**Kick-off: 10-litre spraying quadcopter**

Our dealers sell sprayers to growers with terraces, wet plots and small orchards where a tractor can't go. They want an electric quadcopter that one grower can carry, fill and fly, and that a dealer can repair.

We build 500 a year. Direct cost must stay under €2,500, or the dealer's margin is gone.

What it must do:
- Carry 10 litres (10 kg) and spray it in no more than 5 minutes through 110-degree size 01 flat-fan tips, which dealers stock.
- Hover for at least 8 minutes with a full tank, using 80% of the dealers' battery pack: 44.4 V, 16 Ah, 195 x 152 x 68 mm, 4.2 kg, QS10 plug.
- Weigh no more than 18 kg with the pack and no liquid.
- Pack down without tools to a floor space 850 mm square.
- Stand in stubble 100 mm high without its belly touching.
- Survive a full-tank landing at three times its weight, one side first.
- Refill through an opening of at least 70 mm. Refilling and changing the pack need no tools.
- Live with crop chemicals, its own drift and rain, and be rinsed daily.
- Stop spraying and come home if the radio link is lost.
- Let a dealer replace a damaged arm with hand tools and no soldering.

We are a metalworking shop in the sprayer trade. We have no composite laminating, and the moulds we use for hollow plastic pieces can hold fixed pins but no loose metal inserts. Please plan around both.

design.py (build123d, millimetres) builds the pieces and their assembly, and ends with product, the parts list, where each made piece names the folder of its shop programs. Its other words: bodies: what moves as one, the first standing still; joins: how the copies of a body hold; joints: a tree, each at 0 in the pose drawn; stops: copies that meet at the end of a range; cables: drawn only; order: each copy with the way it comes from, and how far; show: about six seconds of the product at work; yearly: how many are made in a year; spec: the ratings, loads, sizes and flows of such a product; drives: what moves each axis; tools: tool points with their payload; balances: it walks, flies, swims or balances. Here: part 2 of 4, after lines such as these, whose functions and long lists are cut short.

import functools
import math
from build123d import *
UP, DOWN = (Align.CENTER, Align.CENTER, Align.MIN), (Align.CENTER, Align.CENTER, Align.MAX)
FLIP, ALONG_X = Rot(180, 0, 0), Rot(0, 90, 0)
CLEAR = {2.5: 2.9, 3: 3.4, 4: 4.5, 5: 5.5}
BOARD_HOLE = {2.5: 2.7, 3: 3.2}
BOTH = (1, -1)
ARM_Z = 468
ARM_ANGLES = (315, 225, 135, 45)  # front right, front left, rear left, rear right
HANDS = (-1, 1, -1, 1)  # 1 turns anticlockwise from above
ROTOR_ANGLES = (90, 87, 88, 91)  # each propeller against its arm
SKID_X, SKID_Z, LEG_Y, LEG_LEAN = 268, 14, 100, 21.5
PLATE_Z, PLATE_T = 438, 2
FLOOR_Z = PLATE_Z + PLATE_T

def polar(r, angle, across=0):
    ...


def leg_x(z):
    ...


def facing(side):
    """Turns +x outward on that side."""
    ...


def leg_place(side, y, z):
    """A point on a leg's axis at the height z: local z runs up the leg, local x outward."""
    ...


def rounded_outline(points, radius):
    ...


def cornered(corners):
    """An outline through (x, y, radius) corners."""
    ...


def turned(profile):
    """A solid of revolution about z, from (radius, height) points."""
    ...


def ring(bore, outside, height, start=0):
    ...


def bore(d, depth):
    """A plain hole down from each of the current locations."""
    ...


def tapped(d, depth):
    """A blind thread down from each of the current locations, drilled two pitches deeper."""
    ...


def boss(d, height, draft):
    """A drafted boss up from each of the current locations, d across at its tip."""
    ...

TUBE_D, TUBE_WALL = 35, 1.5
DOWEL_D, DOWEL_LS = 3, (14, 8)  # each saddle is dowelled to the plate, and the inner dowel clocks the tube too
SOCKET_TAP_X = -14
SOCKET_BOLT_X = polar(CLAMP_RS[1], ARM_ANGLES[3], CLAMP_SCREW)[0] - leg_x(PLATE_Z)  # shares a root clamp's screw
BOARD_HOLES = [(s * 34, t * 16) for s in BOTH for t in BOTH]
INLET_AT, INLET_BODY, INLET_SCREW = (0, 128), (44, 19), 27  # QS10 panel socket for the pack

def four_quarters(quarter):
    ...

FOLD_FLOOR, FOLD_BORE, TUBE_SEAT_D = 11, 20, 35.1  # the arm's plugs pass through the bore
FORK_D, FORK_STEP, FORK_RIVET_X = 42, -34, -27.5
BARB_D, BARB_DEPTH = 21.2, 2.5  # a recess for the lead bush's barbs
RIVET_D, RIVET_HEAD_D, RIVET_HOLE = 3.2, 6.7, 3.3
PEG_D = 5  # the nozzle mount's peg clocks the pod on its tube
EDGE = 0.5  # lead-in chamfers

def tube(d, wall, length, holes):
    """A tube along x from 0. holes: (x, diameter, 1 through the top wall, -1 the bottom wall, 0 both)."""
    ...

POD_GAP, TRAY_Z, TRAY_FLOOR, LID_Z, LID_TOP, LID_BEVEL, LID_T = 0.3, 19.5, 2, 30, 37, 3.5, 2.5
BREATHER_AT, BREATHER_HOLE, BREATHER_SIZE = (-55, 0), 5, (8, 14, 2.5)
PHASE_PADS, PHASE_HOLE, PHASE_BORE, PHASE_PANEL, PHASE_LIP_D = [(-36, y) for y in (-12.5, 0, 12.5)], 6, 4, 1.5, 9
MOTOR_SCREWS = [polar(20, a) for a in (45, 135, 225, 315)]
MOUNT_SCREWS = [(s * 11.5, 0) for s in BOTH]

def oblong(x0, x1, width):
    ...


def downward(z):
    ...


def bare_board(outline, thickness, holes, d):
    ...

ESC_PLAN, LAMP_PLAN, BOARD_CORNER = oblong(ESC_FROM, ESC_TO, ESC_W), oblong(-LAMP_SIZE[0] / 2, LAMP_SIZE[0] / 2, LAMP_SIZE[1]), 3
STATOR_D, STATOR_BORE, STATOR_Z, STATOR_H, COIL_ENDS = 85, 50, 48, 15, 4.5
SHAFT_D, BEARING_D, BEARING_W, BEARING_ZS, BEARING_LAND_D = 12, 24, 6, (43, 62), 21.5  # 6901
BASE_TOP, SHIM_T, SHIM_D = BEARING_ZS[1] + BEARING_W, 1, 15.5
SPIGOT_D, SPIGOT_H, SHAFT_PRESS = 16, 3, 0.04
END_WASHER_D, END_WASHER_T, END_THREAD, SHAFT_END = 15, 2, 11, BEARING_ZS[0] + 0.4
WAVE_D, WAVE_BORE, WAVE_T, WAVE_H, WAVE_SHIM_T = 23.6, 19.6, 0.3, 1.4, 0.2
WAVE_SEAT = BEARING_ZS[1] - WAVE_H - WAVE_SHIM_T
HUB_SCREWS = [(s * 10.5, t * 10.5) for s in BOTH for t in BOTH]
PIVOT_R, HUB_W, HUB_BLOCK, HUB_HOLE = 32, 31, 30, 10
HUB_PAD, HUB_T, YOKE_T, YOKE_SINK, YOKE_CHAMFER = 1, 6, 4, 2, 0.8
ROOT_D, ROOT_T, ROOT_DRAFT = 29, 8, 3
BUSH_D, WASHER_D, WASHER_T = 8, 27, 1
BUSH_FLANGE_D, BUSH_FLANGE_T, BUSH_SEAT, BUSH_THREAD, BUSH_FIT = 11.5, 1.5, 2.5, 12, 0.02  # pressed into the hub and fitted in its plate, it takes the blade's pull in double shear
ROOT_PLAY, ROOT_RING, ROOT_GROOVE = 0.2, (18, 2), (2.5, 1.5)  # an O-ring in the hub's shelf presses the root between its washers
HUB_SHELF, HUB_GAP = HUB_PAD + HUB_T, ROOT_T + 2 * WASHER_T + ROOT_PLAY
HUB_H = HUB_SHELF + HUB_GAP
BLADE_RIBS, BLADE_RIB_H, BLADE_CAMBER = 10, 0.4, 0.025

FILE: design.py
# From the rotor's axis: radius, leading edge (ahead, up), trailing edge (ahead, up), thickness
BLADE_ROWS = [
    (41, 8, 0, -8, 0, 6), (45, 13, 0, -13, 0, 6), (51, 16, 0, -16, 0, 6), (60, 18, 1, -17, -1, 5.5), (72, 21, 3, -20, -3, 5), (85, 23, 5, -27, -7, 4.5),
    (100, 26, 6, -36, -10, 4.5), (118, 28, 7, -43, -12.5, 4.5), (140, 29, 7, -47, -13, 4.5), (165, 29, 6.5, -48, -11.5, 4.5), (200, 28, 5.5, -44, -8.5, 4),
    (245, 27, 4.5, -38, -5.5, 4), (295, 24, 4, -31, -3, 3.5), (345, 22, 3.5, -23, -1.5, 3), (375, 20, 3, -20, -1, 2.5), (387, 19, 3, -19, -1, 2.5), (392, 16, 2.5, -18, -1, 2.5),
]
PIVOTS = [(s * PIVOT_R, 0) for s in BOTH]


def make_propeller_hub():
    with BuildPart() as part:
        with BuildSketch(Plane.XY.offset(HUB_PAD)):
            SlotCenterToCenter(2 * PIVOT_R, HUB_W)
        extrude(amount=HUB_T)
        with BuildSketch():
            RectangleRounded(HUB_BLOCK, HUB_W, 3)
        extrude(amount=HUB_H)
        with Locations(*((x, y, HUB_H) for x, y in HUB_SCREWS)):
            bore(CLEAR[3], HUB_H)
        with Locations(*((x, y, HUB_SHELF) for x, y in PIVOTS)):
            bore(BUSH_D, HUB_T)
            add(ring(sum(ROOT_RING) - ROOT_GROOVE[0], sum(ROOT_RING) + ROOT_GROOVE[0], ROOT_GROOVE[1], -ROOT_GROOVE[1]), mode=Mode.SUBTRACT)
        with Locations(*(Pos(x, y, HUB_PAD) * FLIP for x, y in PIVOTS)):
            bore(BUSH_FLANGE_D + EDGE, BUSH_FLANGE_T)
        with Locations(FLIP):
            bore(HUB_HOLE, HUB_H)
            bore(SPIGOT_D, SPIGOT_H + EDGE)
        chamfer(part.edges().filter_by(GeomType.CIRCLE).filter_by(lambda e: abs(e.radius - SPIGOT_D / 2) < 0.01).sort_by(Axis.Z)[0], EDGE)
    return part.part


def make_hub_plate():
    with BuildPart() as part:
        with BuildSketch():
            SlotCenterToCenter(2 * PIVOT_R, HUB_W)
            Circle(HUB_HOLE / 2, mode=Mode.SUBTRACT)
        extrude(amount=YOKE_T)
        chamfer(part.edges().group_by(Axis.Z)[-1], YOKE_CHAMFER)
        with Locations(*((x, y, YOKE_T) for x, y in HUB_SCREWS)):
            CounterBoreHole(CLEAR[3] / 2, 3, YOKE_SINK)
        with Locations(*PIVOTS):
            Hole(CLEAR[5] / 2)
        with Locations(*(Pos(x, y) * FLIP for x, y in PIVOTS)):
            bore(BUSH_D, BUSH_SEAT)
    return part.part


BUSH_TOP = HUB_H + BUSH_SEAT
BUSH_OUTSIDE = [(BUSH_D / 2 - 0.3, BUSH_TOP), ((BUSH_D - BUSH_FIT) / 2, BUSH_TOP - 0.3), ((BUSH_D - BUSH_FIT) / 2, HUB_SHELF + EDGE), (BUSH_D / 2 + BUSH_FIT, HUB_SHELF),
                (BUSH_D / 2 + BUSH_FIT, HUB_PAD + BUSH_FLANGE_T), (BUSH_FLANGE_D / 2, HUB_PAD + BUSH_FLANGE_T), (BUSH_FLANGE_D / 2, HUB_PAD)]


def make_pivot_bush():
    """Heights as in the hub. The screw in its top only keeps the hub's plate down."""
    with BuildPart() as part:
        add(turned([(0, BUSH_TOP), *BUSH_OUTSIDE, (0, HUB_PAD)]))
        with Locations((0, 0, BUSH_TOP)):
            tapped(5, BUSH_THREAD)
    return part.part


def blade_skins(row, hand):
    """The back and the face of one section, each from the leading to the trailing edge."""
    r, ly, lz, ty, tz, thick = row
    foil = min(max((r - 51) / 50, 0), 1)  # 0 in the shank, 1 in the aerofoil
    skins = []
    for way, count in ((1, 4 * BLADE_RIBS), (-1, 12)):
        points = []
        for k in range(count + 1):
            c = (1 - math.cos(math.pi * k / count)) / 2 if way < 0 else k / count - math.sin(2 * math.pi * k / count) / 8
            oval = math.sqrt(4 * c * (1 - c))
            half = thick / 2 * oval * (1 + foil * (0.35 - 0.85 * c))
            rib = BLADE_RIB_H / 2 * foil * oval**2 * (math.cos(math.pi * k / 2) - 1) * (way > 0)
            camber = foil * BLADE_CAMBER * (ly - ty) * oval**2
            points.append((r - PIVOT_R, hand * (ly + (ty - ly) * c), lz + (tz - lz) * c + camber + way * half + rib))
        skins.append(Edge.make_spline(points, parameters=list(range(count + 1))))
    return skins


def blade(hand):
    with BuildPart() as part:
        with BuildSketch():
            Circle(ROOT_D / 2)
        extrude(amount=ROOT_T / 2, both=True, taper=ROOT_DRAFT)
        add(Solid.make_loft([Wire(blade_skins(row, hand)) for row in BLADE_ROWS]))
        Hole(BUSH_D / 2 + 0.025)
    return part.part


def make_blade_ccw():
    return blade(1)


def make_blade_cw():
    return blade(-1)


# ---------------------------------------------------------------- nozzles: heights from each piece's top
MOUNT_FLANGE_D, MOUNT_FLANGE_T, MOUNT_D, MOUNT_L, PEG_L = 30, 3, 16, 30, 9
MOUNT_PORT_Z, MOUNT_FLAT, MOUNT_FLAT_Z, PASSAGE_D = -14, 6, -6, 4
PIPE_D, PIPE_L, PIPE_THREAD, PIPE_RELIEF, PIPE_RELIEF_D = 10, 27, 7, 2, 6.6  # M8 x 1 at both ends
MOUNT_OUTSIDE = [(MOUNT_D / 2 - 1, -MOUNT_L), (MOUNT_D / 2, 1 - MOUNT_L), (MOUNT_D / 2, -MOUNT_FLANGE_T), (MOUNT_FLANGE_D / 2, -MOUNT_FLANGE_T), (MOUNT_FLANGE_D / 2, 0), (PEG_D / 2, 0), (PEG_D / 2, PEG_L - EDGE), (PEG_D / 2 - EDGE, PEG_L)]
PIPE_END = [(3.3, PIPE_THREAD), (4, PIPE_THREAD - 0.7), (4, PIPE_RELIEF), (PIPE_RELIEF_D / 2, PIPE_RELIEF), (PIPE_RELIEF_D / 2, 0), (PIPE_D / 2, 0)]
VALVE_Z, VALVE_D, TWIN_Z, TWIN_D, TWIN_SPLAY, TWIN_REACH, TIP_D, TIP_L = -17, 24, -49, 26, 42, 26, 26, 17


def make_nozzle_mount():
    with BuildPart() as part:
        add(turned([(0, -MOUNT_L), *MOUNT_OUTSIDE, (0, PEG_L)]))
        with Locations((-MOUNT_FLAT, 0, MOUNT_FLAT_Z)):
            Box(MOUNT_D, MOUNT_D, MOUNT_L, align=(Align.MAX, Align.CENTER, Align.MAX), mode=Mode.SUBTRACT)
        with Locations(Pos(0, 0, -MOUNT_L) * FLIP):
            tapped(8, PIPE_THREAD + 1)
            bore(PASSAGE_D, MOUNT_L + MOUNT_PORT_Z)
        with Locations(Pos(-MOUNT_FLAT, 0, MOUNT_PORT_Z) * Rot(0, -90, 0)):
            tapped(6, 7)
        with Locations(*MOUNT_SCREWS):
            bore(CLEAR[3], MOUNT_FLANGE_T)
    return part.part


def make_nozzle_pipe():
    outside = PIPE_END + [(r, -PIPE_L - z) for r, z in PIPE_END[::-1]]
    return turned([(PASSAGE_D / 2, PIPE_THREAD), *outside, (PASSAGE_D / 2, -PIPE_L - PIPE_THREAD)])


TIPS = [Pos(0, 0, TWIN_Z) * Rot(180 + s * TWIN_SPLAY, 0, 0) * Pos(0, 0, TWIN_REACH) for s in BOTH]


def make_nozzle_body():
    with BuildPart() as part:
        add(turned([(0, 0), (7, 0), (9, -2), (9, -7), (7.5, -8), (7.5, -30), (10, -32), (10, TWIN_Z), (0, TWIN_Z)]))
        with Locations(Pos(0, 9, VALVE_Z) * Rot(90, 0, 0)):  # the anti-drip valve and its ribbed nut
            add(turned([(0, 0), (7, 0), (9.5, 3), (9.5, 17), (VALVE_D / 2 - 1, 17), (VALVE_D / 2 - 1, 26), (VALVE_D / 2 - 4, 29), (0, 29)]))
            with Locations((0, 0, 21.5)):
                with PolarLocations(VALVE_D / 2 - 1, 8):
                    Box(2.4, 2, 8)
        with Locations((0, 0, TWIN_Z)):
            Sphere(TWIN_D / 2)
        with Locations(*(tip * Pos(0, 0, 8) for tip in TIPS)):
            Cylinder(8, TWIN_REACH + 8, align=DOWN)
            bore(PASSAGE_D, TWIN_REACH + 9)
        bore(8, PIPE_THREAD + 1)
        bore(PASSAGE_D + 1, 2 - TWIN_Z)
    return part.part


def make_nozzle_tip():
    with BuildPart() as part:
        add(turned([(8, 0), (TIP_D / 2 - 1, 0), (TIP_D / 2 - 1, TIP_L - 3), (TIP_D / 2 - 3, TIP_L - 1), (4, TIP_L - 1), (3, TIP_L + 1), (0.6, TIP_L + 1), (0.6, TIP_L - 1), (2, TIP_L - 3), (2, 8), (8, 8)]))
        with Locations((0, 0, 6)):
            with PolarLocations(TIP_D / 2 - 0.5, 6):
                Box(2.4, 3, 11)
        with Locations((0, 0, TIP_L + 1)):
            Box(10, 1.6, 2, mode=Mode.SUBTRACT)  # the slit that spreads the fan
    return part.part


# ---------------------------------------------------------------- landing gear
LEG_D, LEG_WALL = 18, 1.5
SOCKET_W, SOCKET_L, SOCKET_FLOOR, SOCKET_FLANGE, SOCKET_HEEL, SOCKET_GUSSET_X, SOCKET_LUG = 24, 33, 7, 8, -40, -25, 18
SOCKET_PINCH, SLIT_W, SLIT_SAW_D, SOCKET_SLIT, SOCKET_THREAD = (-13.5, -26), 1.5, 50, (-16, -41), 9.2
SOCKET_BORE, SOCKET_CUT_Z = LEG_D + 0.1, -17.5  # a cross cut as far as the leg's axis frees the pinched ring, so that it closes on a drawn tube
TEE_D, TEE_RUN, TEE_BRANCH, TEE_FLOOR, TEE_BOLT_Z, TEE_PAD_D, TEE_PAD = 24, 42, 36, 11, 24, 8, 12.5
TEE_BORE = LEG_D + 0.2
LEG_L = (PLATE_Z - SKID_Z) / math.cos(math.radians(LEG_LEAN)) - SOCKET_FLOOR - TEE_FLOOR
SKID_L, GRIP_D = 456, 2 * SKID_Z
GRIP_WALL = (GRIP_D - LEG_D + 0.4) / 2  # stretched over the skid
GRIP_L = SKID_L / 2 - LEG_Y - TEE_RUN / 2
SKID_HOLES = [(SKID_L / 2 + s * LEG_Y, CLEAR[3], 0) for s in BOTH]
LEANING = Rot(0, -LEG_LEAN, 0)


def make_skid():
    return tube(LEG_D, LEG_WALL, SKID_L, SKID_HOLES)


def make_skid_sleeve():
    return tube(GRIP_D, GRIP_WALL, GRIP_L, [])


SOCKET_TOP = Rot(0, LEG_LEAN, 0)  # the face that lies under the plate; the leg runs along z
SOCKET_SIDE = [(*polar(x, -LEG_LEAN, z), radius) for x, z, radius in ((SOCKET_HEEL, 0, 0.5), (SOCKET_HEEL, -SOCKET_FLANGE, 2), (SOCKET_GUSSET_X, -SOCKET_FLANGE, 5.5))]
SOCKET_SIDE += [(-SOCKET_LUG, -SOCKET_L, 2), (SOCKET_W / 2, -SOCKET_L, 0), (SOCKET_W / 2, -SOCKET_W / 2 * math.tan(math.radians(LEG_LEAN)), 0)]


def make_leg_socket():
    with BuildPart() as part:
        with BuildSketch(Plane.XZ):
            add(cornered(SOCKET_SIDE))
        extrude(amount=SOCKET_W / 2, both=True)
        with BuildSketch():
            with Locations((SOCKET_W / 2, 0)):
                Rectangle(SOCKET_W, SOCKET_W)
            Circle(SOCKET_W / 2, mode=Mode.SUBTRACT)
        extrude(amount=SOCKET_L, both=True, mode=Mode.SUBTRACT)
        with Locations((0, 0, -SOCKET_FLOOR)):
            bore(SOCKET_BORE, SOCKET_L)
        with Locations((0, 0, -SOCKET_L)):
            Cone(SOCKET_BORE / 2 + EDGE, SOCKET_BORE / 2, EDGE, align=UP, mode=Mode.SUBTRACT)
        with Locations(Pos(SOCKET_SLIT[0], 0, SOCKET_SLIT[1]) * Rot(90, 0, 0)):
            Cylinder(SLIT_SAW_D / 2, SLIT_W, mode=Mode.SUBTRACT)
        with Locations((0, 0, SOCKET_CUT_Z)):
            Box(SOCKET_W, SOCKET_W, SLIT_W, align=(Align.MAX, Align.CENTER, Align.MAX), mode=Mode.SUBTRACT)
        with Locations(Pos(SOCKET_PINCH[0], -SOCKET_W / 2, SOCKET_PINCH[1]) * Rot(90, 0, 0)):
            bore(3, SOCKET_W)
            bore(CLEAR[3], SOCKET_W / 2)
        with Locations(SOCKET_TOP * Pos(SOCKET_TAP_X, 0)):
            tapped(4, SOCKET_THREAD)
        with Locations(SOCKET_TOP * Pos(SOCKET_BOLT_X, 0)):
            bore(CLEAR[4], SOCKET_FLANGE)
    return part.part


@functools.cache
def tee_body():
    """The skid runs along y, the leg up z."""
    with BuildPart() as part:
        Cylinder(TEE_D / 2, TEE_RUN, rotation=(90, 0, 0))
        Cylinder(TEE_D / 2 - 0.2, TEE_BRANCH, align=UP)
        with Locations(*(facing(s) * Pos(TEE_PAD - 4, 0, 0) * ALONG_X for s in BOTH)):
            boss(TEE_PAD_D, 4, 3)
        with Locations((0, 0, TEE_BOLT_Z)):
            Cylinder(TEE_PAD_D / 2, 2 * TEE_PAD, rotation=(90, 0, 0))
    return part.part


def make_skid_tee():
    with BuildPart() as part:
        add(tee_body())
        Cylinder(TEE_BORE / 2, TEE_RUN, rotation=(90, 0, 0), mode=Mode.SUBTRACT)
        with Locations((0, 0, TEE_BRANCH)):
            bore(TEE_BORE, TEE_BRANCH - TEE_FLOOR)
        with Locations(ALONG_X, Pos(0, 0, TEE_BOLT_Z) * Rot(90, 0, 0)):
            Cylinder(CLEAR[3] / 2, 2 * TEE_PAD, mode=Mode.SUBTRACT)
    return part.part


# ---------------------------------------------------------------- tank: heights from its deck
TANK_Z = 310
TANK_WALL, TANK_KEEL = 3, -130
TANK_FRONT, TANK_BACK, TANK_SIDE, TANK_EDGE_R = -206, 146, 179, 15
# The facets of the right half: a point on each, and the way it looks
TANK_FACETS = [
    ((0, 0, 0), (0, 0, 1)), ((0, TANK_FRONT, 0), (0, -1, 0)), ((0, TANK_BACK, 0), (0, 1, 0)), ((TANK_SIDE, 0, 0), (1, 0, 0)),
    ((0, -138, 0), (0, -1, 4)), ((146, 0, 0), (1, 0, 2)),  # nose and shoulder
    ((127, TANK_FRONT, 0), (1, -1, 0)), ((TANK_SIDE, 85, 0), (1, 1, 0)),  # corners
    ((0, 0, TANK_KEEL), (0, 0, -1)), ((0, TANK_FRONT, -72), (0, -2, -3)), ((TANK_SIDE, 0, -60), (3, 0, -5)), ((0, TANK_BACK, -90), (0, 1, -1)),  # belly
]
LEG_NOTCH_W, LEG_NOTCH_BACK, LEG_NOTCH_R, LEG_NOTCH_EDGE_R = 31, 14, 12, 4
NECK_TILT, NECK_Y, NECK_Z = 10, -241, -9
SPOUT_W, SPOUT_BACK, SPOUT_LIP, SPOUT_EDGE_R, SPOUT_BLEND = 110, 74, 19, 6, 1
NECK_D, NECK_H, NECK_BORE = 94, 17, 78
NECK_FILL = 2  # the radius that the melt leaves inside a neck's rim
SUMP_Y, SUMP_D, SUMP_BORE = -75, 48, 28
NECK_PITCH, NECK_TURNS, THREAD_FROM, THREAD_H, THREAD_FLANK = 6, 1.5, 4.5, 2.3, 15  # a trapezoid thread
THREAD_CREST, THREAD_ROOT, THREAD_PLAY = 2, 2.4, 0.5  # the neck's crest, the cap's root and the play on the radius, which takes the necks' scatter of 1%
INSERT_D, INSERT_L, INSERT_PITCH, INSERT_HEAD_D, INSERT_HEAD, INSERT_SLOT = 8, 10, 2, 10, 2, 1.2  # M4 inserts in blind moulded bosses, so that the wall stays whole
INSERT_PILOT, INSERT_DEPTH = 6.6, 12  # the mould takes core pins and no inserts, so these cut their own thread
TAB_X, TAB_AHEAD = 129, 23
TAB_HOLES = [(s * TAB_X, t * LEG_Y - TAB_AHEAD) for s in BOTH for t in BOTH]
PACK_SIZE, PACK_Y = (195, 152, 68), 50
DECK_HOLES = [(s * 109, PACK_Y + y) for s in BOTH for y in (-60, 0, 60)]
STRAP_YS, STRAP_W, STRAP_T = [PACK_Y + s * 30 for s in BOTH], 25, 1.2
SPARE_HOLES = [(s * 34, -114) for s in BOTH]
KEEL_HOLES = [(s * 40, y) for s in BOTH for y in (-25, 85)]
NECK = Pos(0, NECK_Y, NECK_Z) * Rot(NECK_TILT, 0, 0)
SUMP = Pos(0, SUMP_Y, TANK_KEEL) * FLIP
INSERTS = [Pos(x, y) for x, y in TAB_HOLES + DECK_HOLES + SPARE_HOLES] + [Pos(x, y, TANK_KEEL) * FLIP for x, y in KEEL_HOLES]


def helical(r, tip, height, turns, start):
    """A trapezoid thread whose crest, tip wide, lies on the radius r; it starts in the tank's parting plane."""
    foot = tip / 2 + height * math.tan(math.radians(THREAD_FLANK))
    with BuildPart() as part:
        with BuildLine():
            Helix(NECK_PITCH, turns * NECK_PITCH, r)
        with BuildSketch(Plane.XZ):
            Polygon((r - height, -foot), (r, -tip / 2), (r, tip / 2), (r - height, foot), align=None)
        sweep(is_frenet=True)
    return Pos(0, 0, start) * Rot(0, 0, 90) * part.part


def core_pin(wall):
    """The mould's pin for an insert, and with a wall the boss that builds up round it."""
    with BuildPart() as part:
        with Locations((0, 0, 1)):
            Cylinder(INSERT_PILOT / 2 + wall, INSERT_DEPTH + wall + 1, align=DOWN)
        fillet(part.edges().sort_by(Axis.Z)[0], 1 + wall)
    return part.part


def make_tank_insert():
    r = INSERT_D / 2
    with BuildPart() as part:
        add(turned([(2, -INSERT_L), (r - 1, -INSERT_L), (r, 1 - INSERT_L), (r, 0), (INSERT_HEAD_D / 2, 0), (INSERT_HEAD_D / 2, INSERT_HEAD), (2, INSERT_HEAD)]))
        with Locations((0, 0, INSERT_HEAD)):
            Box(INSERT_HEAD_D, INSERT_SLOT, INSERT_SLOT, align=DOWN, mode=Mode.SUBTRACT)
    return part.part


def neck_body(d, wall):
    """A shut neck for a cap of the thread diameter d, wall under its skin, flared into the face that it stands on."""
    r, flare = d / 2 - THREAD_H - THREAD_PLAY - wall, 1 + wall
    with BuildPart() as part:
        with BuildSketch(Plane.XZ) as section:
            with BuildLine():
                Polyline((r, 1), (r, NECK_H - wall), (0, NECK_H - wall), (0, -wall - 1), (r + flare, -wall - 1), (r + flare, -wall))
                RadiusArc((r + flare, -wall), (r, 1), flare)
            make_face()
            if wall:
                fillet(section.vertices().sort_by_distance((r, NECK_H - wall))[0], NECK_FILL)
        revolve(axis=Axis.Z)
        if not wall:
            add(helical(r + THREAD_H, THREAD_CREST, THREAD_H + EDGE, NECK_TURNS, THREAD_FROM))
    return part.part


@functools.cache
def tank_body(wall):
    """The shut tank as a solid, wall under its skin."""
    with BuildPart() as hull:
        Box(800, 800, 800)
        for (x, y, z), (u, v, w) in TANK_FACETS:
            for s in BOTH if u else (1,):
                split(bisect_by=Plane((s * x, y, z), z_dir=(s * u, v, w)).offset(-TANK_EDGE_R), keep=Keep.BOTTOM)
    with BuildPart() as spout:
        with BuildSketch(Plane(NECK).offset(-SPOUT_EDGE_R)):
            Circle(SPOUT_W / 2 - SPOUT_EDGE_R)
            Rectangle(SPOUT_W - 2 * SPOUT_EDGE_R, SPOUT_BACK - SPOUT_EDGE_R, align=(Align.CENTER, Align.MIN))
        extrude(amount=-95)
        split(bisect_by=Plane((0, NECK_Y - SPOUT_W / 2, NECK_Z - SPOUT_LIP), z_dir=(0, -1, -3)).offset(-SPOUT_EDGE_R), keep=Keep.BOTTOM)
    with BuildPart() as part:
        add(hull.part.solid().offset_3d([], TANK_EDGE_R - wall))
        add(spout.part.solid().offset_3d([], SPOUT_EDGE_R - wall))
        fillet(part.edges(Select.NEW), SPOUT_BLEND + wall)
        for side in BOTH:
            for y in (-LEG_Y, LEG_Y):
                with BuildSketch(Plane(Pos(0, 0, -TANK_Z) * leg_place(side, y, TANK_Z))):
                    with Locations((40 - LEG_NOTCH_BACK, 0 if y < 0 else side * 30)):
                        RectangleRounded(80 + 2 * wall, LEG_NOTCH_W + (0 if y < 0 else 60) + 2 * wall, LEG_NOTCH_R + wall)
                extrude(amount=130, both=True, mode=Mode.SUBTRACT)
                fillet(part.edges(Select.NEW), LEG_NOTCH_EDGE_R - wall)
        with Locations(Pos(0, STRAP_YS[1], 37) * ALONG_X):  # a bead stiffens the deck
            Cylinder(40 + wall, 2 * TANK_SIDE, mode=Mode.SUBTRACT)
        with Locations(NECK):
            add(neck_body(NECK_D, wall))
        with Locations(SUMP):
            add(neck_body(SUMP_D, wall))
        with Locations(*INSERTS):
            add(core_pin(wall), mode=Mode.SUBTRACT)
    return part.part


def make_tank():
    with BuildPart() as part:
        add(tank_body(0))
        add(tank_body(TANK_WALL), mode=Mode.SUBTRACT)
        with Locations(NECK * Pos(0, 0, NECK_H)):
            bore(NECK_BORE, 2 * TANK_WALL)
        with Locations(SUMP * Pos(0, 0, NECK_H)):
            bore(SUMP_BORE, 2 * TANK_WALL)
    return part.part


GASKET_T, GASKET_GAP, CAP_WALL, CAP_SKIRT = 3, 2, 2.5, 16  # closed-cell foam, squeezed by a third
CAP_RELIEF = (-8.2, -3.2)  # the caps' threads are turned into the mouldings and run out here
FILLER_RIBS, FILLER_DISH_D, FILLER_DISH, VENT_D, VENT_HOLE = 16, 69, 3, 6, 4
OUTLET_RIBS, OUTLET_BOSS_D, OUTLET_BOSS_H, G14_D, G14_PITCH = 12, 20, 8, 13.16, 1.337  # ISO 228 G1/4
STRAINER_D, STRAINER_H, STRAINER_RIM_D = SUMP_BORE + 0.04, 24, 32  # a push fit in the outlet, and the cap clamps its rim


def cap_blank(thread_d, profile, ribs):
    """A ribbed cap whose sealing face lies on z = 0; profile runs from inside its crown round to the top of the skirt."""
    r, inside = thread_d / 2, thread_d / 2 - THREAD_H
    with BuildPart() as part:
        add(turned([(r + CAP_WALL + 0.3, -CAP_SKIRT), (inside + 1, -CAP_SKIRT), (inside, 1 - CAP_SKIRT), (inside - 0.15, 0), *profile, (r + CAP_WALL - 1, CAP_WALL), (r + CAP_WALL, CAP_WALL - 1)]))
        with Locations((0, 0, -CAP_SKIRT)):
            with PolarLocations(r + CAP_WALL - 0.2, ribs):
                Cone(2, 1.5, CAP_SKIRT, align=UP)
    return part.part


CAP_THREAD_FROM = THREAD_FROM - NECK_H - GASKET_GAP


def screw_cap(thread_d, profile, ribs):
    with BuildPart() as part:
        add(cap_blank(thread_d, profile, ribs))
        with Locations((0, 0, CAP_RELIEF[1])):
            bore(thread_d + 0.1, CAP_RELIEF[1] - CAP_RELIEF[0])
        for turn, turns in ((-1, 1), (0, 1), (1, 0.5)):
            add(helical(thread_d / 2, THREAD_ROOT, THREAD_H + EDGE, turns, CAP_THREAD_FROM + turn * NECK_PITCH), mode=Mode.SUBTRACT)
    return part.part


DISH_R, DISH_FLOOR = FILLER_DISH_D / 2, CAP_WALL - FILLER_DISH
FILLER_CROWN = [(DISH_R + CAP_WALL, 0), (DISH_R + CAP_WALL - 1, -FILLER_DISH), (VENT_HOLE / 2 + 0.05, -FILLER_DISH), (VENT_HOLE / 2, DISH_FLOOR), (DISH_R - 1, DISH_FLOOR), (DISH_R, CAP_WALL)]
OUTLET_CROWN = [(G14_D / 2, 0), (G14_D / 2, OUTLET_BOSS_H), (OUTLET_BOSS_D / 2 - 0.3, OUTLET_BOSS_H), (OUTLET_BOSS_D / 2, CAP_WALL)]
FILLER_GASKET, OUTLET_GASKET = (NECK_BORE, NECK_D - 2 * THREAD_H), (STRAINER_RIM_D + 1, SUMP_D - 2 * THREAD_H)


def make_filler_cap():
    return screw_cap(NECK_D, FILLER_CROWN, FILLER_RIBS)


def make_vent_valve():
    """A duckbill: it lets air into the tank and no liquid out. Its head seats on z = 0."""
    stem, tip = VENT_HOLE / 2 + 0.1, -CAP_WALL - 7
    return turned([(0, tip), (0.5, tip), (stem - 0.2, -CAP_WALL - 2), (stem + 0.6, -CAP_WALL), (stem, -CAP_WALL), (stem, 0), (VENT_D / 2, 0), (VENT_D / 2 - EDGE, FILLER_DISH), (1, FILLER_DISH), (1, -CAP_WALL - 2), (0, tip + 1)])


def make_outlet_cap():
    return screw_cap(SUMP_D, OUTLET_CROWN, OUTLET_RIBS)


def make_filler_gasket():
    return ring(*FILLER_GASKET, GASKET_T)


def make_outlet_gasket():
    return ring(*OUTLET_GASKET, GASKET_T)


def make_strainer():
    with BuildPart() as part:
        add(turned([(STRAINER_D / 2 - 1, 0), (STRAINER_RIM_D / 2, 0), (STRAINER_RIM_D / 2, -GASKET_GAP), (STRAINER_D / 2, -GASKET_GAP), (STRAINER_D / 2, -STRAINER_H), (0, -STRAINER_H), (0, 1 - STRAINER_H), (STRAINER_D / 2 - 1, 1 - STRAINER_H)]))
        with Locations((0, 0, -STRAINER_H / 2 - 1)):
            with PolarLocations(STRAINER_D / 2, 12):
                Box(4, 3, STRAINER_H - 8, mode=Mode.SUBTRACT)  # windows
    return part.part


SHEET_T = 2
DECK_Z = TANK_Z + INSERT_HEAD
HANGER_Z = DECK_Z + SHEET_T
HANGER_T, HANGER_W, HANGER_TAB_T, HANGER_LUG, HANGER_PINCH = 12, 28, 6, 18.5, 14.5
HANGER_X = leg_x(HANGER_Z + HANGER_T / 2)
HANGER_HOLE = (TAB_X - HANGER_X, -TAB_AHEAD)
HANGER_BACK = -15
HANGER_BLOCK = [(HANGER_LUG, -HANGER_W / 2, 1.5), (HANGER_LUG, HANGER_W / 2, 1.5), (HANGER_BACK, HANGER_W / 2, 12), (HANGER_BACK, -HANGER_W / 2, 12)]
HANGER_PLAN = HANGER_BLOCK[:3] + [(HANGER_BACK, -4, 3.5), (-28, -24, 6), (-18, -32, 6), (-1, -HANGER_W / 2, 3.5)]
HANGER_PIN = Pos(0, HANGER_W / 2, HANGER_T / 2) * Rot(-90, 0, 0)  # a dowel sets each clamp's height and turn on its leg, and shares the load
LEG_HOLES = [(TEE_BOLT_Z - TEE_FLOOR, CLEAR[3], 0), ((HANGER_Z + HANGER_T / 2 - SKID_Z) / math.cos(math.radians(LEG_LEAN)) - TEE_FLOOR, DOWEL_D + 0.1, 0)]


def make_leg():
    return tube(LEG_D, LEG_WALL, LEG_L, LEG_HOLES)


def make_tank_clamp_right():
    with BuildPart() as part:
        extrude(cornered(HANGER_PLAN), amount=HANGER_TAB_T)
        extrude(cornered(HANGER_BLOCK), amount=HANGER_T)
        with Locations(Pos(0, 0, HANGER_T / 2) * LEANING):
            Cylinder(LEG_D / 2, 3 * HANGER_T, mode=Mode.SUBTRACT)
        with Locations((HANGER_LUG / 2, 0, 0)):
            Box(HANGER_LUG, SLIT_W, HANGER_T, align=UP, mode=Mode.SUBTRACT)
        with Locations(Pos(HANGER_PINCH, -HANGER_W / 2, HANGER_T / 2) * Rot(90, 0, 0)):
            bore(3, HANGER_W)
            bore(CLEAR[3], HANGER_W / 2)
        with Locations(HANGER_PIN):
            bore(DOWEL_D - 0.02, HANGER_W / 2)
        with Locations(HANGER_HOLE):
            Hole(CLEAR[4] / 2)
    return part.part


def make_tank_clamp_left():
    return mirror(make_tank_clamp_right(), Plane.YZ)


DECK_SIDE = [(100, -105), (120, -131), (137, -131), (137, -112), (119, -92), (119, 58), (137, 66), (137, 88), (119, 96), (119, 130)]  # its ears lie under the four clamps and tie the legs across
DECK_PLAN = DECK_SIDE + [(-x, y) for x, y in DECK_SIDE[::-1]]
PACK_STOP_D, PACK_STOP_H, PACK_STOP_HOLE = 12, 14, 6  # two rubber bumpers that the pack is pushed up to
PACK_STOPS = [(s * 49, PACK_Y - (PACK_SIZE[1] + PACK_STOP_D) / 2) for s in BOTH]
TAPE_XS, TAPE_FROM, TAPE_TO, TAPE_W, TAPE_T = (-73, -25, 25, 73), -103, 124, 25, 2
DECK_SLOT_X, DECK_WINDOWS = PACK_SIZE[0] / 2 + STRAP_T / 2, [(x, PACK_Y + 5) for x in (-49, 0, 49)]
TAPE_PLAN = oblong(-TAPE_W / 2, TAPE_W / 2, TAPE_TO - TAPE_FROM)
LOOP_L, LOOP_Y, LOOP_T = 30, 55, 1.5  # a patch under each corner of the pack, so that a hand can tip it off
LOOP_PLAN, LOOPS = oblong(-TAPE_W / 2, TAPE_W / 2, LOOP_L), [(s * TAPE_XS[-1], t * LOOP_Y) for s in BOTH for t in BOTH]
PUMP_PLATE_PLAN = [(-84, -72), (-54, -72), (-34, -34), (49, -34), (49, 94), (-49, 94), (-49, 20), (-84, -20)]
PUMP_Y, PUMP_HOLES, METER_AT, METER_HOLES = 5, [(s * 17, y) for s in BOTH for y in (32, 82)], (-70, -50), [(0, s * 11) for s in BOTH]


def make_battery_plate():
    with BuildPart() as part:
        with BuildSketch():
            add(rounded_outline(DECK_PLAN, 7))
            with Locations(*((s * DECK_SLOT_X, y) for s in BOTH for y in STRAP_YS)):
                SlotOverall(STRAP_W + 5, 4, rotation=90, mode=Mode.SUBTRACT)
            with Locations(*DECK_WINDOWS):
                SlotOverall(120, 18, rotation=90, mode=Mode.SUBTRACT)
            with Locations(*DECK_HOLES, *TAB_HOLES):
                Circle(CLEAR[4] / 2, mode=Mode.SUBTRACT)
            with Locations(*PACK_STOPS):
                Circle(PACK_STOP_HOLE / 2, mode=Mode.SUBTRACT)
        extrude(amount=SHEET_T)
    return part.part


def make_pack_stop():
    """Its head seats on z = 0."""
    r, stem = PACK_STOP_D / 2, PACK_STOP_HOLE / 2
    return turned([(0, PACK_STOP_H), (r - 1, PACK_STOP_H), (r, PACK_STOP_H - 1), (r, 0), (stem, 0), (stem, -SHEET_T), (stem + 0.7, -SHEET_T), (stem - 0.7, -SHEET_T - 1.8), (0, -SHEET_T - 1.8)])


def make_hook_tape():
    with BuildPart() as part:
        extrude(rounded_outline(TAPE_PLAN, 1), amount=TAPE_T)
    return part.part


def make_loop_tape():
    with BuildPart() as part:
        extrude(rounded_outline(LOOP_PLAN, 1), amount=LOOP_T)
    return part.part


def make_pump_plate():
    with BuildPart() as part:
        with BuildSketch():
            add(rounded_outline(PUMP_PLATE_PLAN, 6))
            with Locations(*KEEL_HOLES):
                Circle(CLEAR[4] / 2, mode=Mode.SUBTRACT)
            with Locations(*((x, PUMP_Y + y) for x, y in PUMP_HOLES), *((METER_AT[0] + x, METER_AT[1] + y) for x, y in METER_HOLES)):
                Circle(CLEAR[3] / 2, mode=Mode.SUBTRACT)
        extrude(amount=SHEET_T)
    return part.part


PUMP_AXIS, PUMP_PORT = -26, 38
METER_AXIS, METER_L = -14, 56
UNION_BRANCH, UNION_STEM, UNION_SPREAD, UNION_T, UNION_TILT = 19, 21, 7.5, 14, 42
HOSE_D, MAIN_HOSE_D, SUCTION_D = 6, 8, 12
COLLAR_H, FITTING_H, ELBOW_H, ELBOW_REACH, TEE_REACH = 2.5, 16.5, 17.5, 30, 20
TIE_W, TIE_T, TIE_RS = 3.6, 1.2, (186, 289, 405, 607)
HOSE_DROP, HOSE_SAG = (FORK_D + HOSE_D) / 2 + 0.5, 3.5  # the ties pull the hose up to the tube
CLIP_D, CLIP_W, CLIP_T, CLIP_REACH, CLIP_TAIL = 6.4, 9.5, 1.2, 9.5, 5
PUMP_SHAFT = Pos(0, 0, PUMP_AXIS) * Rot(-90, 0, 0)


def rotor_shape(play):
    with BuildPart() as part:
        add(turned([(0, 20 - play), (4 + play, 20 - play), (4 + play, 55 - play), (15 + play, 55 - play), (15 + play, 80 + play), (4 + play, 80 + play), (4 + play, 105), (0, 105)]))
        with Locations((0 if play else 1.5, 0, 32)):
            Cylinder(11 if play else 8, 10 + 4 * play)  # the eccentric that works the diaphragm
    return part.part


def make_pump_rotor():
    return rotor_shape(0)


def make_pump_case():
    with BuildPart() as part:
        with BuildSketch(Plane(PUMP_SHAFT).offset(-18)):
            RectangleRounded(50, 48, 9)
        extrude(amount=36)
        with BuildSketch(Plane(PUMP_SHAFT).offset(18)):
            RectangleRounded(46, -2 * PUMP_AXIS, 2)
        extrude(amount=87)
        with Locations(*((s * 23, 72, PUMP_AXIS + z) for s in BOTH for z in (-16, -8, 0, 8))):
            Box(6, 54, 4, mode=Mode.SUBTRACT)  # cooling ribs
        for side, hose in ((1, SUCTION_D), (-1, MAIN_HOSE_D)):
            with Locations(facing(side) * Pos(PUMP_PORT, 0, PUMP_AXIS) * ALONG_X):
                Cylinder(hose / 2 + 4, 14, align=DOWN)
                bore(hose + 0.2, 12)
                bore(6, PUMP_PORT)
        with Locations(PUMP_SHAFT):
            add(rotor_shape(0.05), mode=Mode.SUBTRACT)
        with Locations(*PUMP_HOLES):
            bore(3, 8)
    return part.part

def make_flow_meter():
    with BuildPart() as part:
        with BuildSketch():
            RectangleRounded(26, 32, 6)
        extrude(amount=2 * METER_AXIS)
        with Locations(Pos(0, 0, METER_AXIS) * Rot(90, 0, 0)):
            Cylinder(7.5, METER_L)
            Cylinder(3, METER_L, mode=Mode.SUBTRACT)
        with Locations(*(Pos(0, s * METER_L / 2, METER_AXIS) * Rot(-90 * s, 0, 0) for s in BOTH)):
            bore(MAIN_HOSE_D, 14)
        with Locations(*METER_HOLES):
            bore(3, 7.5)
    return part.part


def make_hose_tee():
    """A plug-in tee: its stem points to +y."""
    with BuildPart() as part:
        Cylinder(7, 2 * TEE_REACH, rotation=(0, 90, 0))
        with Locations(Rot(-90, 0, 0)):
            Cylinder(MAIN_HOSE_D / 2, 26, align=UP)
            Cylinder(2.7, 26, align=UP, mode=Mode.SUBTRACT)
        Cylinder(3, 2 * TEE_REACH, rotation=(0, 90, 0), mode=Mode.SUBTRACT)
        with Locations(*(facing(s) * Pos(TEE_REACH, 0, 0) * ALONG_X for s in BOTH)):
            bore(MAIN_HOSE_D + 0.2, 14)
    return part.part


UNION_MOUTHS = [Pos(s * UNION_SPREAD, 0, UNION_BRANCH) for s in BOTH]


def make_y_union():
    """Its fixing hole lies along y, and its stem points down."""
    with BuildPart() as part:
        with BuildSketch(Plane.XZ):
            Polygon((-7, -11), (7, -11), (UNION_SPREAD + 6, 0), (UNION_SPREAD + 6, 5), (-UNION_SPREAD - 6, 5), (-UNION_SPREAD - 6, 0), align=None)
        extrude(amount=UNION_T / 2, both=True)
        chamfer(part.edges().filter_by(Axis.Y, reverse=True), 2)
        with Locations(*UNION_MOUTHS):
            Cylinder(6, UNION_BRANCH - 2, align=DOWN)
        with Locations(Pos(0, 0, -UNION_STEM) * FLIP):
            Cylinder(6.5, UNION_STEM - 8, align=DOWN)
            bore(MAIN_HOSE_D + 0.2, 11)
            bore(5, UNION_STEM - 5)
        with Locations(*UNION_MOUTHS):
            bore(8, 3)
            bore(HOSE_D + 0.2, 14)
            bore(4, UNION_BRANCH)
        with Locations(*(Pos(s * UNION_SPREAD, 0, 1) * Rot(0, s * 42, 0) for s in BOTH)):
            bore(3.5, 12)
        Cylinder(CLEAR[3] / 2, UNION_T, rotation=(90, 0, 0), mode=Mode.SUBTRACT)
    return part.part


def make_release_collar():
    return turned([(HOSE_D / 2 + 0.1, -3), (4, -3), (4, 0), (4.5, 0), (4.5, 1), (6, 1), (6, COLLAR_H), (5.5, COLLAR_H + EDGE), (HOSE_D / 2 + 0.1, COLLAR_H + EDGE)])


def make_push_in_fitting():
    with BuildPart() as part:
        add(turned([(1.5, -5), (2.4, -5), (3, -4.4), (3, 0), (5.9, 0), (5.9, FITTING_H), (4.5, FITTING_H), (5, FITTING_H + COLLAR_H), (3.1, FITTING_H + COLLAR_H), (3.1, 2), (1.5, 2)]))
        with BuildSketch():
            RegularPolygon(6, 6, major_radius=False)
            Circle(5, mode=Mode.SUBTRACT)
        extrude(amount=4)
    return part.part


def make_push_in_elbow():
    with BuildPart() as part:
        with BuildSketch():
            RegularPolygon(8, 6, major_radius=False)
        extrude(amount=5.5)
        add(turned([(0, -7), (G14_D / 2 - 0.8, -7), (G14_D / 2, -6.2), (G14_D / 2, 5.5), (9.5, 5.5), (9.5, ELBOW_H), (0, ELBOW_H)]))
        with Locations((0, 0, ELBOW_H)):
            Sphere(11)
        with Locations(Pos(ELBOW_REACH, 0, ELBOW_H) * ALONG_X):
            Cylinder(10.5, ELBOW_REACH, align=DOWN)
            bore(SUCTION_D + 0.2, 23)
            bore(8, ELBOW_REACH + 3)
        with Locations((0, 0, ELBOW_H)):
            bore(8.4, ELBOW_H + 7)
    return part.part


def hose_loop(d, grow):
    """Round the arm, d across, and the hose under it."""
    big, small = d / 2 + grow, HOSE_D / 2 + grow
    dip = math.degrees(math.asin((d - HOSE_D) / 2 / HOSE_DROP))
    (x0, y0), (x1, y1) = polar(big, -dip), polar(small, -dip)
    with BuildSketch() as sketch:
        with BuildLine():
            ThreePointArc((x0, y0), (0, big), (-x0, y0))
            Line((-x0, y0), (-x1, y1 - HOSE_DROP))
            ThreePointArc((-x1, y1 - HOSE_DROP), (0, -HOSE_DROP - small), (x1, y1 - HOSE_DROP))
            Line((x1, y1 - HOSE_DROP), (x0, y0))
        make_face()
    return sketch.sketch


def make_cable_tie(d):
    with BuildPart() as part:
        with BuildSketch(Plane.YZ):
            add(hose_loop(d, TIE_T))
            add(hose_loop(d, 0), mode=Mode.SUBTRACT)
        extrude(amount=TIE_W / 2, both=True)
        with BuildSketch(downward(-HOSE_DROP - HOSE_D / 2 - 0.2)):
            RectangleRounded(6.2, 6.4, 1.2)
        extrude(amount=7)
    return part.part


def make_skid_plug():
    rib = LEG_D / 2 - LEG_WALL + 0.045  # the ribs as they lie bent in the tube
    sleeve = rib - 1.2
    ribs = [corner for z in (-1.5, -4, -6.5, -9) for corner in ((sleeve, z), (rib, z), (rib, z - 0.9), (sleeve, z - 0.9))]
    return turned([(0, 3), (LEG_D / 2 - 1, 3), (LEG_D / 2, 2), (LEG_D / 2, 0), (sleeve, 0), *ribs, (sleeve, -11), (sleeve - 1.2, -11), (sleeve - 1.2, 0), (0, 0)])


def make_cable_clip():
    """A P-clip: its screw stands at the origin, and the leads run along y."""
    with BuildPart() as part:
        with BuildSketch(Plane.XZ):
            with Locations((CLIP_REACH, CLIP_D / 2 + CLIP_T)):
                Circle(CLIP_D / 2 + CLIP_T)
            with Locations((-CLIP_TAIL, 0)):
                Rectangle(CLIP_TAIL + CLIP_REACH - 1, 2 * CLIP_T, align=(Align.MIN, Align.MIN))
            with Locations((CLIP_REACH, CLIP_D / 2 + CLIP_T)):
                Circle(CLIP_D / 2, mode=Mode.SUBTRACT)
        extrude(amount=CLIP_W / 2, both=True)
        Hole(CLEAR[4] / 2)
    return part.part


# ---------------------------------------------------------------- electrics under the canopy and on the deck
PACK_VOLTS, ARM_AMPS, PUMP_AMPS, MODULE_AMPS = 44.4, 29, 1.4, 0.4  # at rated load
ARM_PEAK_AMPS = 60  # where each speed controller trips
BOARD_PLAN, BOARD_T, SPACER_H = four_quarters([(42, 60), (62, 40)]), 2, 4
BOARD_Z = FLOOR_Z + SPACER_H
XT60_R, XT30_AT = 55, [(s * 53, 0) for s in BOTH]
BATTERY_PADS = [(x, 52) for x in (-9, -22)]  # the pack's plus, and its minus mirrors them: this way round, their field cancels that of the arms' leads at the compass
SIGNAL_AT = [(s * 54, t * 22) for s, t in ((1, -1), (-1, -1), (-1, 1), (1, 1))] + [(14, 41), (0, -51)]  # four motors, the pump, the flight controller
PLUGS = {"XT60": (16, 8, 8, 12, 7.2), "XT30": (10, 5.2, 6, 9, 5), "GH": (10.8, 4.3, 5, 4, 0), "QS10": (*INLET_BODY, 0, 26, 22)}  # length, width, height of socket, of plug above it, pin spacing
CONTROLLER_SIZE, FOAM_T = (48, 72, 15), 2
CONTROLLER_PORTS = [(-16, -30), (0, -30), (16, -30), (-16, -18), (0, 30)]  # power module, outputs, receiver, satellite receiver, flow meter
RECEIVER_SIZE, RECEIVER_AT = (26, 45, 13), (19, -112)
MODULE_SIZE, MODULE_AT = (34, 52, 14), (-18, -112)
GNSS_D, GNSS_H, GNSS_AT = 50, 12, (0, -84)
INLET_FLANGE, INLET_BELOW, INLET_ABOVE = (62, 23, 6), 9, 13


BOARD_SOCKETS = {
    "XT60": [Rot(0, 0, angle) * Pos(XT60_R, 0) * Rot(0, 0, -90) for angle in ARM_ANGLES],
    "XT30": [Pos(x, y) * Rot(0, 0, -90) for x, y in XT30_AT],
    "GH": [Pos(x, y) * Rot(0, 0, 90 * (k < 4)) for k, (x, y) in enumerate(SIGNAL_AT)],
}
PIN_HOLES = {"XT60": 4.5, "XT30": 1.8}


def pins(kind):
    return [Pos(s * PLUGS[kind][4] / 2, 0) for s in BOTH]


def make_power_board():
    with BuildPart() as part:
        add(bare_board(rounded_outline(BOARD_PLAN, BOARD_CORNER), BOARD_T, BOARD_HOLES, BOARD_HOLE[3]))
        for kind, d in PIN_HOLES.items():
            with Locations(*(socket * pin for socket in BOARD_SOCKETS[kind] for pin in pins(kind))):
                Hole(d / 2)
    return part.part


def case(size, corner):
    with BuildPart() as part:
        with BuildSketch():
            RectangleRounded(*size[:2], corner)
        extrude(amount=size[2])
        chamfer(part.edges().group_by(Axis.Z)[-1], 1)
    return part.part


def keyed(kind, inset):
    """A plug's outline: two corners are cut off, so that it goes in one way only. On a power plug that end is minus."""
    x, y = PLUGS[kind][0] / 2 - inset, PLUGS[kind][1] / 2 - inset
    return rounded_outline([(-x, -y), (x - y / 2, -y), (x, -y / 2), (x, y / 2), (x - y / 2, y), (-x, y)], y / 3)


def plug_socket(kind):
    with BuildPart() as part:
        extrude(keyed(kind, 0), amount=PLUGS[kind][2])
        with BuildSketch(Plane.XY.offset(PLUGS[kind][2])):
            add(keyed(kind, 0.8))
        extrude(amount=-4, mode=Mode.SUBTRACT)
        if kind in PIN_HOLES:
            with Locations(*pins(kind)):
                Cylinder(PIN_HOLES[kind] / 2 - 0.1, BOARD_T + 1, align=DOWN)
    return part.part


def plug(kind):
    """Its origin lies on the socket's mouth."""
    with BuildPart() as part:
        extrude(keyed(kind, 0), amount=PLUGS[kind][3])
        extrude(keyed(kind, 0.79), amount=-4)
    return part.part


def make_battery_socket():
    with BuildPart() as part:
        with BuildSketch(Plane.XY.offset(-INLET_BELOW)):
            RectangleRounded(*INLET_BODY, 2)
        extrude(amount=INLET_BELOW + INLET_ABOVE)
        with BuildSketch():
            RectangleRounded(*INLET_FLANGE[:2], 4)
        extrude(amount=INLET_FLANGE[2])
        with BuildSketch(Plane.XY.offset(-INLET_BELOW)):
            add(keyed("QS10", 0.8))
        extrude(amount=4, mode=Mode.SUBTRACT)
        with Locations(*((s * INLET_SCREW, 0, INLET_FLANGE[2]) for s in BOTH)):
            bore(3, INLET_FLANGE[2])
    return part.part


def make_flight_controller():
    with BuildPart() as part:
        add(case(CONTROLLER_SIZE, 3))
        with BuildSketch(Plane.XY.offset(CONTROLLER_SIZE[2])):
            with Locations(*CONTROLLER_PORTS):
                add(keyed("GH", 0.8))
        extrude(amount=-4, mode=Mode.SUBTRACT)
    return part.part


FOAM_PLAN = oblong(2 - CONTROLLER_SIZE[0] / 2, CONTROLLER_SIZE[0] / 2 - 2, CONTROLLER_SIZE[1] - 4)


def make_foam_pad():
    with BuildPart() as part:
        extrude(rounded_outline(FOAM_PLAN, 2), amount=FOAM_T)
    return part.part


def make_satellite_receiver():
    return turned([(0, 0), (GNSS_D / 2, 0), (GNSS_D / 2, GNSS_H - 4), (GNSS_D / 2 - 4, GNSS_H), (0, GNSS_H)])


def make_battery():
    with BuildPart() as part:
        Box(*PACK_SIZE, align=UP)
        fillet(part.edges(), 4)
    return part.part


def make_battery_strap():
    """Round the pack and under its plate; z = 0 is the plate's underside."""
    height = SHEET_T + TAPE_T + LOOP_T + PACK_SIZE[2]
    with BuildPart() as part:
        with BuildSketch(Plane.XZ) as loop:
            with Locations((0, height / 2)):
                Rectangle(PACK_SIZE[0] + 2 * STRAP_T, height + 2 * STRAP_T)
                fillet(loop.vertices().group_by(Axis.Y)[-1], 4 + STRAP_T)
                fillet(loop.vertices().group_by(Axis.Y)[0], STRAP_T)
                with BuildSketch(mode=Mode.PRIVATE) as inside:
                    Rectangle(PACK_SIZE[0], height)
                    fillet(inside.vertices().group_by(Axis.Y)[-1], 4)
                add(inside.sketch, mode=Mode.SUBTRACT)
        extrude(amount=STRAP_W / 2, both=True)
        with Locations((30, 0, height + STRAP_T)):
            Box(12, STRAP_W + 6, 3, align=UP)  # the buckle
    return part.part


# ---------------------------------------------------------------- standard parts
HEADS = {"ISO4762": {3: (5.5, 3, 2.5), 4: (7, 4, 3)}, "ISO7380": {2.5: (4.7, 1.5, 1.5), 3: (5.7, 1.65, 2), 4: (7.6, 2.2, 2.5), 5: (9.5, 2.75, 3)}}  # across, high, key


def make_screw(standard, d, length):
    across, high, key = HEADS[standard][d]
    with BuildPart() as part:
        with BuildSketch(Plane.XZ):
            with BuildLine():
                Polyline((0, high), (0, -length), (0.38 * d, -length), (d / 2, 0.12 * d - length), (d / 2, 0), (across / 2, 0))
                if standard == "ISO4762":
                    Polyline((across / 2, 0), (across / 2, 0.9 * high), (across / 2 - 0.1 * high, high), (0, high))
                else:
                    Line((across / 2, 0), (across / 2, 0.15 * high))
                    RadiusArc((across / 2, 0.15 * high), (0.65 * key, high), -0.6 * across)
                    Line((0.65 * key, high), (0, high))
            make_face()
        revolve(axis=Axis.Z)
        with BuildSketch(Plane.XY.offset(high)):
            RegularPolygon(key / 2, 6, major_radius=False)
        extrude(amount=-0.6 * high, mode=Mode.SUBTRACT)
    return part.part


def make_lock_nut():
    with BuildPart() as part:
        with BuildSketch():
            RegularPolygon(2.75, 6, major_radius=False)
        extrude(amount=2.4)
        Cone(2.7, 2.2, 4, align=UP)
        Hole(1.5)
    return part.part


def make_dowel(d, length):
    return turned([(0, 0), (d / 2 - 0.3, 0), (d / 2, 0.3), (d / 2, length - 0.3), (d / 2 - 0.3, length), (0, length)])


def make_blind_rivet(outside, length):
    """As set, through a socket of that diameter and its tube."""
    back, r, end = TUBE_D / 2 - TUBE_WALL - outside / 2 - 0.1, RIVET_D / 2, 1.5 - length
    return turned([(0, 0.4), (1, 0.4), (1, 1.3), (2.2, 1.05), (RIVET_HEAD_D / 2, 0.45), (RIVET_HEAD_D / 2, 0), (r, 0), (r, back), (2.3, back - 1.2), (1.7, back - 3), (r, end), (0, end)])


def make_wave_washer():
    """Three waves, at its working height."""
    wave = (WAVE_H - WAVE_T) / 2
    rim = lambda d: Edge.make_spline([(*polar(d / 2, a), wave + wave * math.cos(math.radians(3 * a))) for a in range(0, 360, 10)], periodic=True)
    with BuildPart() as part:
        extrude(Face.make_surface_from_curves(rim(WAVE_BORE), rim(WAVE_D)), amount=WAVE_T, dir=ABOVE)
    return part.part


def ball_track(play):
    land, race, side = 7.9 + play, 7.5 + play, 2 + play
    return [(land, side), (race, side), (race, BEARING_W - side), (land, BEARING_W - side)]


def make_bearing_inner():
    return turned([(SHAFT_D / 2 + 0.3, 0), (7.9, 0), *ball_track(0), (7.9, BEARING_W), (SHAFT_D / 2 + 0.3, BEARING_W), (SHAFT_D / 2, BEARING_W - 0.3), (SHAFT_D / 2, 0.3)])


def make_bearing_outer():
    r = BEARING_D / 2
    return turned([(7.93, 0.3), (10.2, 0.3), (10.2, 0), (r - 0.3, 0), (r, 0.3), (r, BEARING_W - 0.3), (r - 0.3, BEARING_W), (10.2, BEARING_W), (10.2, BEARING_W - 0.3), (7.93, BEARING_W - 0.3), *ball_track(0.03)[::-1]])


def make_lead_bush():
    """Lines a fold socket's floor, so that the leads don't chafe; its flange lies on z = 0."""
    r, barb, end = FOLD_BORE / 2 - 0.05, BARB_DEPTH - FOLD_FLOOR - 0.2, EDGE - FOLD_FLOOR
    with BuildPart() as part:
        add(turned([(r - 1, 1), (r + 2.5, 1), (r + 2.5, 0), (r, 0), (r, barb), (r + 0.5, barb), (r - 0.3, end), (r - 0.7, end), (r - 1, end + 1)]))
        with Locations((0, 0, -2)):
            with PolarLocations(r, 4, start_angle=45):
                Box(4, 1.5, FOLD_FLOOR, align=DOWN, mode=Mode.SUBTRACT)
    return part.part


def make_o_ring(inside, cord):
    with BuildPart() as part:
        Torus((inside + cord) / 2, cord / 2)
    return part.part


def make_grommet(hole, inside, panel, lip_d, lip_t):
    with BuildPart() as part:
        with Locations((0, 0, lip_t / 2), (0, 0, -panel - lip_t / 2)):
            Cylinder(lip_d / 2, lip_t)
        fillet(part.edges().filter_by(GeomType.CIRCLE), 0.4 * lip_t)
        Cylinder(hole / 2, panel, align=DOWN)
        Hole(inside / 2)
        fillet(part.edges().filter_by(GeomType.CIRCLE).filter_by(lambda e: abs(e.radius - inside / 2) < 0.01), 0.2 * lip_t)
    return part.part


# ---------------------------------------------------------------- putting it together
PLACES, BODIES, JOINS, JOINTS, STOPS, DRIVES, CABLES = {}, {"frame": []}, [], [], [], [], []
HERE = Location()
ABOVE, BELOW, OUTBOARD, INBOARD, AHEAD, BEHIND = (0, 0, 1), (0, 0, -1), (1, 0, 0), (-1, 0, 0), (0, -1, 0), (0, 1, 0)
BUTTON, CAP_HEAD = "ISO7380", "ISO4762"
SCREWS = {}


def point(place, x=0, y=0, z=0):
    return [round(v, 3) for v in (place * Pos(x, y, z)).position]


def heading(place, way):
    return [round(v, 5) for v in ((place * Pos(*way)).position - place.position).normalized()]


def fit(piece, body, *places):
    """Places copies of a piece on a body, and gives their names."""
    known = PLACES.setdefault(piece, [])
    names = [f"{piece}-{len(known) + k + 1}" for k in range(len(places))]
    known += places
    BODIES.setdefault(body, []).extend(names)
    return names


def put(names, place=HERE, way=ABOVE, travel=30):
    return {"put": names, "from": heading(place, way), "travel": travel}


def join(firsts, seconds, how):
    JOINS.extend([a, b, how] for a in firsts for b in seconds)


def screw(standard, d, length, body, *places):
    """The step that drives these screws, which all point the same way; each has a nylon locking patch, or takes a lock nut."""
    piece = f"{'Button' if standard == BUTTON else 'Cap'} screw M{d}x{length}"
    SCREWS[piece] = (standard, d, length)
    return put(fit(piece, body, *places), places[0], ABOVE, length + 2)


def at(place, holes, z, turn=HERE):
    return [place * Pos(x, y, z) * turn for x, y in holes]


def arm_place(k):
    return Rot(0, 0, ARM_ANGLES[k]) * Pos(0, 0, ARM_Z)


def build_motor(k, pod, arm, rotor):
    """The motor on its lid."""
    base, lid = fit("Motor base", arm, pod), fit("Pod lid", arm, pod)
    core, winding = fit("Stator core", arm, pod), fit("Stator winding", arm, pod) + fit("Phase pin", arm, *at(pod, PHASE_PADS, 0))
    bell, shaft, iron, magnets = (fit(piece, rotor, pod * Rot(0, 0, ROTOR_ANGLES[k])) for piece in ("Motor bell", "Motor shaft", "Rotor ring", "Magnet set"))
    outers, inners = (fit(piece, body, *(pod * Pos(0, 0, z) for z in BEARING_ZS)) for piece, body in (("Bearing outer ring", arm), ("Bearing inner ring", rotor)))
    grommets, breather = fit("Phase grommet", arm, *at(pod, PHASE_PADS, LID_TOP)), fit("Breather", arm, pod * Pos(*BREATHER_AT, LID_TOP))
    join(core, base, "glue")
    join(outers[:1], base, "press")
    join(inners + bell, shaft, "press")
    join(bell + magnets, iron, "glue")
    join(grommets + breather, lid, "snap")
    JOINTS.append({"name": rotor, "type": "hinge", "on": arm, "moves": rotor, "at": point(pod, z=STATOR_Z), "axis": [0, 0, HANDS[k]]})
    DRIVES.append({"joint": rotor, "by": core + magnets, "rated": 2.5, "peak": 5, "speed": ROTOR_RPM * 6, "brake": False})
    washer = pod * Pos(0, 0, BEARING_ZS[0] - END_WASHER_T)
    return [
        {"group": f"bell {k + 1}", "steps": [{"put": bell}, put(shaft, travel=40), put(iron, way=BELOW), put(magnets, way=BELOW)]},
        {"group": f"motor {k + 1}", "steps": [
            {"put": base}, put([outers[0], inners[0]], way=BELOW), put(fit("Bearing spacer", rotor, pod)), put(fit("Seat shim", arm, pod * Pos(0, 0, WAVE_SEAT))),
            put(fit("Wave washer", arm, pod * Pos(0, 0, WAVE_SEAT + WAVE_SHIM_T))), put([outers[1], inners[1]]), put(core + winding, travel=50),
            put(fit("Shim", rotor, pod * Pos(0, 0, BASE_TOP))), put([f"@bell {k + 1}"], travel=40),  # a tube under the lower inner ring takes the press
            put(fit("End washer", rotor, washer), way=BELOW), screw(BUTTON, 5, 12, rotor, washer * FLIP),
            put(lid, way=BELOW), put(grommets, way=BELOW, travel=16), put(breather, travel=6), screw(BUTTON, 4, 10, arm, *at(pod, MOTOR_SCREWS, LID_TOP - LID_T, FLIP))]},
    ]


def build_nozzle(mount, arm):
    """The pipe's two threads take anaerobic sealant, which also keeps the fans from turning."""
    head = mount * Pos(0, 0, -MOUNT_L - PIPE_L)
    port = mount * Pos(-MOUNT_FLAT, 0, MOUNT_PORT_Z) * Rot(0, -90, 0)
    return [
        put(fit("Push-in fitting", arm, port), port), put(fit("Nozzle pipe", arm, mount * Pos(0, 0, -MOUNT_L)), way=BELOW),
        put(fit("Nozzle body", arm, head) + fit("Nozzle tip", arm, *(head * tip for tip in TIPS)), way=BELOW),
    ]
